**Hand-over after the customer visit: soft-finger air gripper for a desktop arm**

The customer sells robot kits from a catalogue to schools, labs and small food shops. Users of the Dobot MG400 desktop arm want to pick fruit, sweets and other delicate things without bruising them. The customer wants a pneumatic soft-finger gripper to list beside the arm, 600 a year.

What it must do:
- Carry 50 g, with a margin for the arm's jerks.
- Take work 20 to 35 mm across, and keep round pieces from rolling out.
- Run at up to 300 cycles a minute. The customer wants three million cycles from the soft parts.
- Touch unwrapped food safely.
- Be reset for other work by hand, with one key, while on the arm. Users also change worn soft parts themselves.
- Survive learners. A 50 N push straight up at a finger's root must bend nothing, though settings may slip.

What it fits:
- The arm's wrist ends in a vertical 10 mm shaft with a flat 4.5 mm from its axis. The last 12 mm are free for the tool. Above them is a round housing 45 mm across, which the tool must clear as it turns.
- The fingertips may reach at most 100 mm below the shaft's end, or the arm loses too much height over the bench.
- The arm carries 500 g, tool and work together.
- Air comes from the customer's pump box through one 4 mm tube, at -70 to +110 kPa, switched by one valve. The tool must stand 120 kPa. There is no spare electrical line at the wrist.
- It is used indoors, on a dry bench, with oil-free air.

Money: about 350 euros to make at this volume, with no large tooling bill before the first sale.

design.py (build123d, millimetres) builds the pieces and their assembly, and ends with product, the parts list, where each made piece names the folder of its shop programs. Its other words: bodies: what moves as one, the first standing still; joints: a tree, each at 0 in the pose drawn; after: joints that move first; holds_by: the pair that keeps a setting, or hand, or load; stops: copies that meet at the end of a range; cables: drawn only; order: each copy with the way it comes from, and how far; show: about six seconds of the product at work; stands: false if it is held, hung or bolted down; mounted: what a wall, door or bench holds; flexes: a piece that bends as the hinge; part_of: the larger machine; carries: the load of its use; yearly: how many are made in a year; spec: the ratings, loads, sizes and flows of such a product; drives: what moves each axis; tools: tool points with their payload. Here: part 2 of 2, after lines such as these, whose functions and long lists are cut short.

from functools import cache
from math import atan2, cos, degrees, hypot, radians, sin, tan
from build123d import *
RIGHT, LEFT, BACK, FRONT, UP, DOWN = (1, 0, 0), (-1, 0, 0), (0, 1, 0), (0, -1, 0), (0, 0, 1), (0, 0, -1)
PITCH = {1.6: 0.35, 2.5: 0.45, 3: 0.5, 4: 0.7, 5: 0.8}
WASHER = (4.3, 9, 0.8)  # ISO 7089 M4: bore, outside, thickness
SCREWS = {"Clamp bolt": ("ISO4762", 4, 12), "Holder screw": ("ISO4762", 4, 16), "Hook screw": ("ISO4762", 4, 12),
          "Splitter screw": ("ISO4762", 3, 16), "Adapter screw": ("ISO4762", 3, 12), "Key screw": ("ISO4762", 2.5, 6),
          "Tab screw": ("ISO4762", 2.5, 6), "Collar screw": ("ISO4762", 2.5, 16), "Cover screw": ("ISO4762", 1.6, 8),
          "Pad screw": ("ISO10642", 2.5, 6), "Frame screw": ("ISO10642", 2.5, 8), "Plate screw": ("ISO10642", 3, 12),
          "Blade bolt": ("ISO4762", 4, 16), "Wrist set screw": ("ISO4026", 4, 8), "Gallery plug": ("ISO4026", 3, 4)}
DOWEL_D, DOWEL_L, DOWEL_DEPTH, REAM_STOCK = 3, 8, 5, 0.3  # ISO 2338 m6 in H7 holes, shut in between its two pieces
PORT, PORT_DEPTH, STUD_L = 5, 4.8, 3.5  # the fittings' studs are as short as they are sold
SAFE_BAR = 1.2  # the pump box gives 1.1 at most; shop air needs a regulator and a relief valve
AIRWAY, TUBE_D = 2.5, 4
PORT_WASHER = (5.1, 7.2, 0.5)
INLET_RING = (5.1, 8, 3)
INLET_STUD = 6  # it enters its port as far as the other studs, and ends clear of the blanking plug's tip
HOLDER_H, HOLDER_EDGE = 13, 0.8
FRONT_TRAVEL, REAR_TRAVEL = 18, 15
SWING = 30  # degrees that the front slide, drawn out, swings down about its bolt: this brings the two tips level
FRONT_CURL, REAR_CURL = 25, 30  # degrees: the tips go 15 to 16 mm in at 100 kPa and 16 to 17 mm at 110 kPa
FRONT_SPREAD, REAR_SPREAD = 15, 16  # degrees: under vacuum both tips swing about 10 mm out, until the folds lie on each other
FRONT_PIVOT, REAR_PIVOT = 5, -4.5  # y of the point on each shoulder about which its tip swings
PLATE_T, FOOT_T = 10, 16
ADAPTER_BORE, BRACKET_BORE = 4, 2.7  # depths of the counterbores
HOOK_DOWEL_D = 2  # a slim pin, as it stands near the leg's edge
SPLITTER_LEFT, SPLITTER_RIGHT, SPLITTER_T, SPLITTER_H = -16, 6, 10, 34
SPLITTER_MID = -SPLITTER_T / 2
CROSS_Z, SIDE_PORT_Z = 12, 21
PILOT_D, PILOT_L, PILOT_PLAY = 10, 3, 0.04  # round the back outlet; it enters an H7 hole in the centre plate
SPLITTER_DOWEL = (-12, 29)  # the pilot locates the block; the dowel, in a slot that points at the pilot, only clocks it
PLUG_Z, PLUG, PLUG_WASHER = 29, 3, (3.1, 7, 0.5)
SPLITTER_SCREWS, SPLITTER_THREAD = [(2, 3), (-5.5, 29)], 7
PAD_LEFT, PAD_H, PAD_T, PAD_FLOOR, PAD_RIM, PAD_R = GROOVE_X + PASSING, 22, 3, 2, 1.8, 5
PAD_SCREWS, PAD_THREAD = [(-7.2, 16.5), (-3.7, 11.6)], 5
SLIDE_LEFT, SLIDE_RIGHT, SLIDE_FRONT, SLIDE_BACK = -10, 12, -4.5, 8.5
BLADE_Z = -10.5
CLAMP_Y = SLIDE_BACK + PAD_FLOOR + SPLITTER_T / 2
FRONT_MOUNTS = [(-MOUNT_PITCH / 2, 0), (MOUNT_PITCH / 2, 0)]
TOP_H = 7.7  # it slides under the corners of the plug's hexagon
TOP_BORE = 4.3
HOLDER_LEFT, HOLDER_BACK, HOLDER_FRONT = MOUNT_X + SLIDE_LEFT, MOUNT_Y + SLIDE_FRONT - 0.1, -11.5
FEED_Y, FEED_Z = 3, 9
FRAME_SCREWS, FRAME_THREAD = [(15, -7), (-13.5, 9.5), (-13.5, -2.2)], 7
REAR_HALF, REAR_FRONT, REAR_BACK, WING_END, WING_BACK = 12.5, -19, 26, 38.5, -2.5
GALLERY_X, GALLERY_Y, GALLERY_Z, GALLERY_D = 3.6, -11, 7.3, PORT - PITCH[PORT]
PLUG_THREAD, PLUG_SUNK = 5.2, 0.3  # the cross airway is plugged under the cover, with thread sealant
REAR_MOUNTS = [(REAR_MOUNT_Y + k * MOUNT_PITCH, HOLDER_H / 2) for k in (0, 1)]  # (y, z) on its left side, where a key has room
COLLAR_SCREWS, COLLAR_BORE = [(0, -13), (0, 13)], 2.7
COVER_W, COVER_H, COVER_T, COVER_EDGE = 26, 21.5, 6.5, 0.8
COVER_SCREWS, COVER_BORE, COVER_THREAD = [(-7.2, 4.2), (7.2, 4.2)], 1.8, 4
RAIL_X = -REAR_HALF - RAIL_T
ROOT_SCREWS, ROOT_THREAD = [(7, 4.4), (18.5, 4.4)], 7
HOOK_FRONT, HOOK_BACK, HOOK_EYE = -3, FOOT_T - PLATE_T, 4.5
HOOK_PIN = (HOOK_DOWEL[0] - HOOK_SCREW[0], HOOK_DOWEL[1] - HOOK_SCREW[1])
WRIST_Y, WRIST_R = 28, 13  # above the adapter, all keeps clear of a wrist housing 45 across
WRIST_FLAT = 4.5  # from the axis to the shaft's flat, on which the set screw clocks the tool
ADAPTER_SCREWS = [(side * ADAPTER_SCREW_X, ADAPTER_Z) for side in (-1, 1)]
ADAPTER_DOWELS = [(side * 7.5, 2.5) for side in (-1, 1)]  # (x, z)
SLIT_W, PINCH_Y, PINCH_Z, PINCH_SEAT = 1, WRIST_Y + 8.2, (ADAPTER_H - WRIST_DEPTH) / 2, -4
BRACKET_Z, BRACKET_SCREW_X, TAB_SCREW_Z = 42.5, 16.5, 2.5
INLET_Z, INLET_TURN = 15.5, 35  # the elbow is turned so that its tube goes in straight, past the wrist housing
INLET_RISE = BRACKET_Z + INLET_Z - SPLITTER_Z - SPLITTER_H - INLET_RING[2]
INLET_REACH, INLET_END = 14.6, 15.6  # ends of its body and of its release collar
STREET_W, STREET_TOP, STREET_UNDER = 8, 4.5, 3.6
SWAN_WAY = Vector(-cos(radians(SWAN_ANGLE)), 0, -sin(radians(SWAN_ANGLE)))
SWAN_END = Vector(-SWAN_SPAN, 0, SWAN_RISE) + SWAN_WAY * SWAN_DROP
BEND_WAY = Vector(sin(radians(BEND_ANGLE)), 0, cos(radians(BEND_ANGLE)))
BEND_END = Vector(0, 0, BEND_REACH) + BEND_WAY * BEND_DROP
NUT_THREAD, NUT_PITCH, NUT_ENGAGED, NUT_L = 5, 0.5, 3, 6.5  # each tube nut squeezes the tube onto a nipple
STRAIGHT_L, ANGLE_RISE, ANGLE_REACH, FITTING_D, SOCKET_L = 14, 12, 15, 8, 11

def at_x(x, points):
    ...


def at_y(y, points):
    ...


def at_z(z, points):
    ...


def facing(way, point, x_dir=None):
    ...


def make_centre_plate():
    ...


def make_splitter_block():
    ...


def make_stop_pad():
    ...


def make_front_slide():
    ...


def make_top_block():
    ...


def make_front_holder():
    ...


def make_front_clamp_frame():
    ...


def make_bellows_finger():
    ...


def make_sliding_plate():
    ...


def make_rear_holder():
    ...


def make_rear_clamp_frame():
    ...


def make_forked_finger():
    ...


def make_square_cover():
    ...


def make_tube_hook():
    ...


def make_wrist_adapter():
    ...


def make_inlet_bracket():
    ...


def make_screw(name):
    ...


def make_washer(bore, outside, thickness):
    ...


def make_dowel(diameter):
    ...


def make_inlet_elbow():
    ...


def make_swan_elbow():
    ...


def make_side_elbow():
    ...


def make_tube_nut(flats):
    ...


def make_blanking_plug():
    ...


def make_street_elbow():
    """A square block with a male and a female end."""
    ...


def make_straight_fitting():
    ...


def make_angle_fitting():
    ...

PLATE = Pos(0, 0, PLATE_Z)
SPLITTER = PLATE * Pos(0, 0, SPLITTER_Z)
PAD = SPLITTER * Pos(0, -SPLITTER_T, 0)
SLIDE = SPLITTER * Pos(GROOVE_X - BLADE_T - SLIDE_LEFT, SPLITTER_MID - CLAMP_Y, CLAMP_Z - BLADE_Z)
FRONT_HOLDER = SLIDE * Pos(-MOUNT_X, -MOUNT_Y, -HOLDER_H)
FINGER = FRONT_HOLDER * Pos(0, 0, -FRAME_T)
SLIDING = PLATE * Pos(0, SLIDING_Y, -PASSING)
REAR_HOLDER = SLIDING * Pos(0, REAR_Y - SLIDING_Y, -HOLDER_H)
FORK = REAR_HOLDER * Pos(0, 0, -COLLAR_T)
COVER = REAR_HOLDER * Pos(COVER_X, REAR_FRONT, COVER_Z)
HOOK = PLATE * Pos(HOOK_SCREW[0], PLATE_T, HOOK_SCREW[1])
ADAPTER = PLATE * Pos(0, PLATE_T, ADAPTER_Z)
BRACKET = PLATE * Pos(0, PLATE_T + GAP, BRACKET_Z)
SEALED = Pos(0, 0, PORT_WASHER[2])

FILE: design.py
ON_WASHER = Pos(0, 0, WASHER[2])
INLET_PORT = SPLITTER * Pos(0, SPLITTER_MID, SPLITTER_H)
INLET = INLET_PORT * Pos(0, 0, INLET_RING[2]) * Rot(0, 0, -INLET_TURN)
SPARE_PORT = SPLITTER * facing(FRONT, (0, -SPLITTER_T, PLUG_Z), UP)
SIDE_PORT = SPLITTER * facing(LEFT, (SPLITTER_LEFT, SPLITTER_MID, SIDE_PORT_Z), BACK)
BACK_PORT = SPLITTER * facing(BACK, (0, PILOT_L, CROSS_Z))
FRONT_PORT = FRONT_HOLDER * facing(LEFT, (HOLDER_LEFT, FEED_Y, FEED_Z), UP)
SWAN_PORT = FRONT_PORT * SEALED * facing(RIGHT, (STREET_TOP, 0, STREET_W / 2), DOWN)
WING_PORT = REAR_HOLDER * facing(RIGHT, (WING_END, GALLERY_Y, GALLERY_Z), DOWN)
PORTS = [WING_PORT, SIDE_PORT, BACK_PORT, FRONT_PORT, SWAN_PORT]
SWAN_NUT = SWAN_PORT * SEALED * facing(SWAN_WAY, SWAN_END)
SIDE_NUT = WING_PORT * SEALED * facing(BEND_WAY, BEND_END)
CLAMPS = [SLIDE * facing(LEFT, (SLIDE_LEFT, CLAMP_Y, BLADE_Z)), *[REAR_HOLDER * facing(LEFT, p) for p in at_x(RAIL_X, REAR_MOUNTS)]]
DOWELS = [*[SPLITTER * facing(FRONT, p) for p in at_y(DOWEL_DEPTH, [SPLITTER_DOWEL])],
          *[ADAPTER * facing(BACK, p) for p in at_y(-DOWEL_DEPTH, ADAPTER_DOWELS)]]

if __name__ == "__main__":
    port_washer, washer, dowel = make_washer(*PORT_WASHER), make_washer(*WASHER), make_dowel(DOWEL_D)
    assembly = Compound(children=[
        PLATE * make_centre_plate(),  # Centre plate-1
        SPLITTER * make_splitter_block(),  # Splitter block-1
        PAD * make_stop_pad(),  # Stop pad-1
        SLIDE * make_front_slide(),  # Front slide-1
        SLIDE * make_top_block(),  # Top block-1
        FRONT_HOLDER * make_front_holder(),  # Front holder-1
        FRONT_HOLDER * make_front_clamp_frame(),  # Front clamp frame-1
        FINGER * make_bellows_finger(),  # Bellows finger-1
        SLIDING * make_sliding_plate(),  # Sliding plate-1
        REAR_HOLDER * make_rear_holder(),  # Rear holder-1
        REAR_HOLDER * make_rear_clamp_frame(),  # Rear clamp frame-1
        FORK * make_forked_finger(),  # Forked finger-1
        COVER * make_square_cover(),  # Square cover-1
        HOOK * make_tube_hook(),  # Tube hook-1
        ADAPTER * make_wrist_adapter(),  # Wrist adapter-1
        BRACKET * make_inlet_bracket(),  # Inlet bracket-1
        INLET_PORT * make_washer(*INLET_RING),  # Inlet sealing ring-1
        INLET * make_inlet_elbow(),  # Inlet elbow-1
        *[port * port_washer for port in PORTS],  # Sealing washer
        SPARE_PORT * make_washer(*PLUG_WASHER),  # Plug washer-1
        SPARE_PORT * SEALED * make_blanking_plug(),  # Blanking plug-1
        FRONT_PORT * SEALED * make_street_elbow(),  # Street elbow-1
        SWAN_PORT * SEALED * make_swan_elbow(),  # Swan elbow-1
        SWAN_NUT * make_tube_nut(6),  # Small tube nut-1
        WING_PORT * SEALED * make_side_elbow(),  # Side elbow-1
        SIDE_NUT * make_tube_nut(7),  # Large tube nut-1
        BACK_PORT * SEALED * make_straight_fitting(),  # Straight fitting-1
        SIDE_PORT * SEALED * make_angle_fitting(),  # Angle fitting-1
        *[place * washer for place in CLAMPS],  # Clamp washer
        CLAMPS[0] * ON_WASHER * make_screw("Blade bolt"),  # Blade bolt-1
        *[place * ON_WASHER * make_screw("Clamp bolt") for place in CLAMPS[1:]],  # Clamp bolt
        *[SLIDE * Pos(p) * make_screw("Holder screw") for p in at_z(TOP_H - TOP_BORE, FRONT_MOUNTS)],  # Holder screw
        *[SPLITTER * facing(BACK, p) * make_screw("Splitter screw") for p in at_y(PLATE_T, SPLITTER_SCREWS)],  # Splitter screw
        *[PLATE * facing(FRONT, p) * make_screw("Adapter screw") for p in at_y(ADAPTER_BORE, ADAPTER_SCREWS)],  # Adapter screw
        ADAPTER * facing(LEFT, (PINCH_SEAT, PINCH_Y, PINCH_Z)) * make_screw("Adapter screw"),  # Adapter screw-3
        PLATE * facing(FRONT, (BRACKET_SCREW_X, BRACKET_BORE, BRACKET_Z)) * make_screw("Key screw"),  # Key screw-1
        PLATE * facing(FRONT, (0, BRACKET_BORE, BRACKET_Z + TAB_SCREW_Z)) * make_screw("Tab screw"),  # Tab screw-1
        *[PAD * facing(FRONT, p) * make_screw("Pad screw") for p in at_y(-PAD_FLOOR, PAD_SCREWS)],  # Pad screw
        *[FINGER * facing(DOWN, p) * make_screw("Frame screw") for p in at_z(0, FRAME_SCREWS)],  # Frame screw
        *[SLIDING * facing(DOWN, p) * make_screw("Plate screw") for p in at_z(0, ROOT_SCREWS)],  # Plate screw
        *[REAR_HOLDER * Pos(p) * make_screw("Collar screw") for p in at_z(HOLDER_H - COLLAR_BORE, COLLAR_SCREWS)],  # Collar screw
        *[COVER * facing(FRONT, p) * make_screw("Cover screw") for p in at_y(COVER_BORE - COVER_T, COVER_SCREWS)],  # Cover screw
        HOOK * facing(BACK, (0, HOOK_BACK, 0)) * make_screw("Hook screw"),  # Hook screw-1
        HOOK * facing(BACK, (HOOK_PIN[0], -DOWEL_DEPTH, HOOK_PIN[1])) * make_dowel(HOOK_DOWEL_D),  # Hook dowel-1
        *[place * dowel for place in DOWELS],  # Plate dowel
        ADAPTER * facing(LEFT, (-WRIST_FLAT - SCREWS["Wrist set screw"][2], WRIST_Y, PINCH_Z)) * make_screw("Wrist set screw"),  # Wrist set screw-1
        REAR_HOLDER * facing(FRONT, (GALLERY_X, REAR_FRONT + PLUG_SUNK, GALLERY_Z)) * make_screw("Gallery plug"),  # Gallery plug-1
    ])


def made(name, finish="#858583 anodised", material="aluminium 6061-T6"):
    return {name: {"folder": name.lower().replace(" ", "_"), "material": material, "finish": finish}}


def thread(male, size, pitch, start, end):
    return {"male": male, "d": size, "pitch": pitch, "from": list(start), "to": list(end)}


def fitting(name, grams, *threads, stud=STUD_L):
    studs = [thread(True, PORT, PITCH[PORT], (0, 0, 0), (0, 0, -stud))] if stud else []
    return {"bought": name + ", nickel-plated brass", "material": "brass", "finish": "#aeadaa nickel", "grams": grams, "threads": studs + list(threads)}


def spot(place, x=0, y=0, z=0):
    return list((place * Pos(x, y, z)).position)


def copies(name, *numbers):
    return [f"{name}-{number}" for number in numbers]


def put(names, way, travel=30):
    return {"put": [names] if isinstance(names, str) else names, "from": list(way), "travel": travel}


def turned(place, way):
    return list((place * Pos(way)).position - place.position)


def fingers(front, rear):
    """Both fingers hang on one air line and move together."""
    return {"move": {"front curl": front, "rear curl": rear}, "seconds": 0.7}


def tube(*points):
    return {"d": TUBE_D, "finish": "clear", "through": list(points)}


def air(start, end):
    return {"of": "air", "bar": SAFE_BAR, "in": start, "out": end, "bore": 2}


IN_NUT = thread(False, NUT_THREAD, NUT_PITCH, (0, 0, 0.4), (0, 0, NUT_ENGAGED + NUT_PITCH))
BLACK, SILICONE = "#17181a anodised", "#131415 rubber"
BLACK_SCREWS = ("Adapter screw", "Key screw", "Tab screw")
SUPPLY = spot(INLET, 0, INLET_END - SOCKET_L / 2, INLET_RISE)
STROKES = 10  # a second, at 300 cycles a minute
WORK_ANGLE = 22  # of the front holder: on work up to 35 across, the curled tips are then level within 4 mm
GRIP = [fingers(-FRONT_SPREAD, -REAR_SPREAD), fingers(FRONT_CURL, REAR_CURL), fingers(0, 0)]

product = {
    "name": "Pneumatic soft finger gripper for the Dobot MG400",
    "yearly": 600,
    "part_of": "Dobot MG400 desktop robot arm",
    "stands": False,
    "mounted": ["Wrist adapter-1"],
    "pieces": {
        **made("Centre plate"), **made("Splitter block"), **made("Top block"), **made("Front holder"), **made("Sliding plate"),
        **made("Rear holder"), **made("Square cover"), **made("Tube hook"),
        **made("Front slide", BLACK), **made("Front clamp frame", BLACK), **made("Rear clamp frame", BLACK), **made("Wrist adapter", BLACK),
        **made("Inlet bracket", "#55595c anodised"),
        **made("Stop pad", "black plastic", "acetal (POM)"),
        **made("Bellows finger", SILICONE, "silicone"), **made("Forked finger", SILICONE, "silicone"),
        # The three bent elbows and the plug have standard threads and tube ends; any M5 elbow for 4 mm tube can take their place
        "Inlet elbow": fitting("swivel push-in elbow M5, long stud, for 4 mm tube", 7, stud=INLET_STUD),
        "Swan elbow": fitting("swivel swan-neck elbow M5 with nipple for 4 x 2.5 tube", 3,
                              thread(True, NUT_THREAD, NUT_PITCH, SWAN_END, SWAN_END + SWAN_WAY * NUT_ENGAGED)),
        "Side elbow": fitting("swivel bent elbow M5 with nipple for 4 x 2.5 tube", 5,
                              thread(True, NUT_THREAD, NUT_PITCH, BEND_END, BEND_END + BEND_WAY * NUT_ENGAGED)),
        "Small tube nut": fitting("tube nut M5x0.5 for 4 mm tube, 6 across flats", 0.7, IN_NUT, stud=0),
        "Large tube nut": fitting("tube nut M5x0.5 for 4 mm tube, 7 across flats", 1.3, IN_NUT, stud=0),
        "Blanking plug": fitting("blanking plug M3", 2, thread(True, PLUG, PITCH[PLUG], (0, 0, 0), (0, 0, -STUD_L)), stud=0),
        "Street elbow": fitting("miniature street elbow M5, male and female, 8 across flats", 3.5,
                                thread(False, PORT, PITCH[PORT], (STREET_TOP, 0, STREET_W / 2), (STREET_TOP - STUD_L, 0, STREET_W / 2))),
        "Straight fitting": fitting("straight push-in fitting M5 for 4 mm tube, hexagon socket", 3),
        "Angle fitting": fitting("swivel push-in L fitting M5 for 4 mm tube", 5),
        "Sealing washer": {"bought": "M5 sealing washer, nitrile on steel", "material": "steel", "finish": "blackened steel", "grams": 0.1},
        "Plug washer": {"bought": "M3 sealing washer, nitrile on steel", "material": "steel", "finish": "blackened steel", "grams": 0.1},
        "Inlet sealing ring": {"bought": "M5 sealing ring 8 x 3, polyamide", "material": "PA6", "finish": "black plastic", "grams": 0.1},
        "Clamp washer": {"bought": "ISO7089 M4", "finish": "stainless steel"},
        **{name: {"bought": f"{standard} M{size}x{length}", "finish": "blackened steel" if name in BLACK_SCREWS else "stainless steel"}
           for name, (standard, size, length) in SCREWS.items()},
        **{name: {"bought": f"ISO2338 {size}x{DOWEL_L}", "finish": "stainless steel"}
           for name, size in (("Hook dowel", HOOK_DOWEL_D), ("Plate dowel", DOWEL_D))},
    },
    "bodies": {
        "frame": ["Centre plate-1"],
        "front swivel": ["Clamp washer-1"],
        "front module": ["Front slide-1", "Top block-1", "Front holder-1", "Front clamp frame-1", "Street elbow-1", "Swan elbow-1",
                         "Small tube nut-1", *copies("Sealing washer", 4, 5), *copies("Holder screw", 1, 2), *copies("Frame screw", 1, 2, 3)],
        "rear module": ["Rear holder-1", "Rear clamp frame-1", "Square cover-1", "Side elbow-1", "Large tube nut-1", "Gallery plug-1",
                        "Sealing washer-1", *copies("Clamp washer", 2, 3), *copies("Clamp bolt", 1, 2),
                        *copies("Collar screw", 1, 2), *copies("Cover screw", 1, 2)],
        "bellows finger": ["Bellows finger-1"],
        "forked finger": ["Forked finger-1"],
    },
    "joints": [
        # Angle and spacings are set by hand with their bolts slack, and held by friction once these are tight; the bolts are drawn tight
        # One 3 mm key reaches all three bolts from the left, with the tool on the arm. At 2 N m the blade bolt holds 3 N m, ten times the grip's moment.
        {"name": "holder angle", "type": "hinge", "on": "frame", "moves": "front swivel", "at": spot(CLAMPS[0]), "axis": list(RIGHT),
         "range": [0, SWING], "after": {"front spacing": FRONT_TRAVEL}, "holds_by": ["Front slide-1", "Splitter block-1"]},
        {"name": "front spacing", "type": "slide", "on": "front swivel", "moves": "front module", "at": spot(CLAMPS[0]), "axis": list(FRONT),
         "range": [0, FRONT_TRAVEL], "holds_by": ["Front slide-1", "Splitter block-1"]},
        {"name": "rear spacing", "type": "slide", "on": "frame", "moves": "rear module", "at": spot(CLAMPS[1]), "axis": list(FRONT),
         "range": [0, REAR_TRAVEL], "holds_by": ["Rear holder-1", "Sliding plate-1"]},
        {"name": "front curl", "type": "hinge", "on": "front module", "moves": "bellows finger", "at": spot(FINGER, y=FRONT_PIVOT), "axis": list(RIGHT),
         "range": [-FRONT_SPREAD, FRONT_CURL], "flexes": "Bellows finger-1"},
        {"name": "rear curl", "type": "hinge", "on": "rear module", "moves": "forked finger", "at": spot(FORK, y=REAR_PIVOT), "axis": list(LEFT),
         "range": [-REAR_SPREAD, REAR_CURL], "flexes": "Forked finger-1"},
    ],
    "stops": [
        *[{"joint": "holder angle", "at": end, "between": ["Front slide-1", "Splitter block-1"]} for end in (0, SWING)],
        {"joint": "front spacing", "at": 0, "between": ["Front slide-1", "Stop pad-1"]},
        {"joint": "front spacing", "at": FRONT_TRAVEL, "between": ["Front slide-1", "Blade bolt-1"]},
        {"joint": "rear spacing", "at": 0, "between": ["Clamp bolt-2", "Sliding plate-1"]},
        {"joint": "rear spacing", "at": REAR_TRAVEL, "between": ["Clamp bolt-1", "Sliding plate-1"]},
    ],
    # Each finger is its own actuator: rated at 100 kPa and peak at 110 kPa, with its tip held, 35 mm under the shoulder.
    # The work is set 3 mm from the front tip, which then presses with 1.5 N; the stiffer fork still gives 3 N after 14 mm.
    # At a friction of 0.5 that pinch holds three times the payload. One valve works both, so the two drives cannot be moved apart
    "drives": [
        {"joint": "front curl", "by": ["Front holder-1", "Bellows finger-1"], "rated": 0.06, "peak": 0.065, "speed": STROKES * (FRONT_SPREAD + FRONT_CURL)},
        {"joint": "rear curl", "by": ["Rear holder-1", "Forked finger-1"], "rated": 0.36, "peak": 0.4, "speed": STROKES * (REAR_SPREAD + REAR_CURL)},
    ],
    "tools": [{"on": "Forked finger-1", "at": spot(FORK, 0, -15, -35), "payload_kg": 0.05}],
    "carries": [{"on": ["Bellows finger-1", "Forked finger-1"], "newtons": 0.5}],
    # Supply: air at -70 to +110 kPa, by 4 mm tube into the inlet elbow, from the 24 V pump box that holds the valve. There are no electrics.
    # Bellows finger: splitter, angle fitting, tube, swan elbow, front holder. Forked finger: splitter, straight fitting, tube, side elbow, rear holder.
    "cables": [  # clear polyurethane, 4 x 2.5, with slack for all settings; the supply tube rises beside the wrist to its loop from the forearm
        tube(["frame", spot(INLET, 0, INLET_END, INLET_RISE), turned(INLET, BACK)],
             ["frame", spot(INLET, 10, INLET_END + 14, INLET_RISE + 10), turned(INLET, (1, 0, 1))],
             ["frame", spot(INLET, 14, INLET_END + 14, INLET_RISE + 20), UP]),
        tube(["frame", spot(SIDE_PORT * SEALED, ANGLE_REACH, 0, ANGLE_RISE), BACK],
             ["frame", spot(PLATE, -28.5, 20, 29.5), BACK],
             ["frame", spot(PLATE, -37, 34, 18.5), (-3, 0, -4)],
             ["frame", spot(PLATE, -45.5, 20, 7.5), FRONT],
             ["front module", spot(PLATE, -45, -26.5, 15.5), (0, -3, 1)],
             ["front module", spot(SWAN_NUT, z=NUT_L), turned(SWAN_NUT, DOWN)]),
        tube(["frame", spot(BACK_PORT * SEALED, z=STRAIGHT_L), BACK],
             ["frame", spot(PLATE, 10, 31.5, 10.5), (1, 0, -1)],
             ["rear module", spot(PLATE, 43.5, 32, -22.5), (1, 0, -2)],
             ["rear module", spot(PLATE, 55.5, 19.5, -32), (2, -4, 1)],
             ["rear module", spot(SIDE_NUT, z=NUT_L), turned(SIDE_NUT, DOWN)]),
    ],
    # The bellows finger is changed in place, by its three frame screws; the forked one with its holder let down from the two clamp bolts.
    # Each flange is folded and worked through its closed frame by hand, as on all fingers of this kind.
    "order": [
        put("Centre plate-1", UP), put(["Hook dowel-1", *copies("Plate dowel", 2, 3)], BACK), put("Plate dowel-1", FRONT),
        put("Tube hook-1", BACK), put("Hook screw-1", BACK), put("Sliding plate-1", DOWN), put(copies("Plate screw", 1, 2), DOWN),
        {"group": "rear", "steps": [
            put("Forked finger-1", UP), put("Rear clamp frame-1", UP), put("Rear holder-1", UP), put(copies("Collar screw", 1, 2), UP),
            put("Gallery plug-1", FRONT), put("Sealing washer-1", RIGHT), put("Side elbow-1", RIGHT),
            put("Large tube nut-1", turned(SIDE_NUT, UP)), put("Square cover-1", FRONT), put(copies("Cover screw", 1, 2), FRONT)]},
        put("@rear", DOWN), put(copies("Clamp washer", 2, 3), LEFT), put(copies("Clamp bolt", 1, 2), LEFT),
        put("Wrist adapter-1", BACK), put(copies("Adapter screw", 1, 2), FRONT), put(["Adapter screw-3", "Wrist set screw-1"], LEFT),
        put("Inlet bracket-1", BACK), put(["Key screw-1", "Tab screw-1"], FRONT),
        {"group": "splitter", "steps": [
            put("Splitter block-1", UP), put("Stop pad-1", FRONT), put(copies("Pad screw", 1, 2), FRONT),
            put("Plug washer-1", FRONT), put("Blanking plug-1", FRONT), put("Sealing washer-2", LEFT), put("Angle fitting-1", LEFT),
            put("Inlet sealing ring-1", UP), put("Inlet elbow-1", UP), put("Sealing washer-3", BACK), put("Straight fitting-1", BACK)]},
        put("@splitter", FRONT), put(copies("Splitter screw", 1, 2), BACK),
        {"group": "front", "steps": [
            put("Front holder-1", UP), put("Sealing washer-4", LEFT), put("Street elbow-1", LEFT), put("Sealing washer-5", UP),
            put("Swan elbow-1", UP), put("Small tube nut-1", turned(SWAN_NUT, UP)),
            {"group": "framed finger", "steps": [put("Bellows finger-1", UP), put("Front clamp frame-1", UP)]},
            put("@framed finger", DOWN), put(copies("Frame screw", 1, 2, 3), DOWN),
            put("Front slide-1", UP), put("Top block-1", UP), put(copies("Holder screw", 1, 2), UP)]},
        put("@front", FRONT, 40), put("Clamp washer-1", LEFT), put("Blade bolt-1", LEFT),
    ],
    "show": [
        {"move": {"front spacing": FRONT_TRAVEL}, "seconds": 0.5}, {"move": {"holder angle": WORK_ANGLE}, "seconds": 0.6}, *GRIP,
        {"move": {"rear spacing": REAR_TRAVEL}, "seconds": 0.5}, *GRIP,
        {"move": {"holder angle": 0, "rear spacing": 0}, "seconds": 0.6}, {"move": {"front spacing": 0}, "seconds": 0.4},
    ],
    "spec": {
        "grams": 300,
        "loads": [{"in": finger, "bar": SAFE_BAR} for finger in ("Bellows finger-1", "Forked finger-1")],
        "flows": [
            air(SUPPLY, spot(SIDE_PORT * SEALED, ANGLE_REACH - SOCKET_L / 2, 0, ANGLE_RISE)),
            air(spot(SWAN_NUT, z=2), spot(FINGER, 0, -12, -23)),
            air(SUPPLY, spot(BACK_PORT, z=2)),
            air(spot(SIDE_NUT, z=2), spot(FORK, z=-14)),
        ],
    },
}
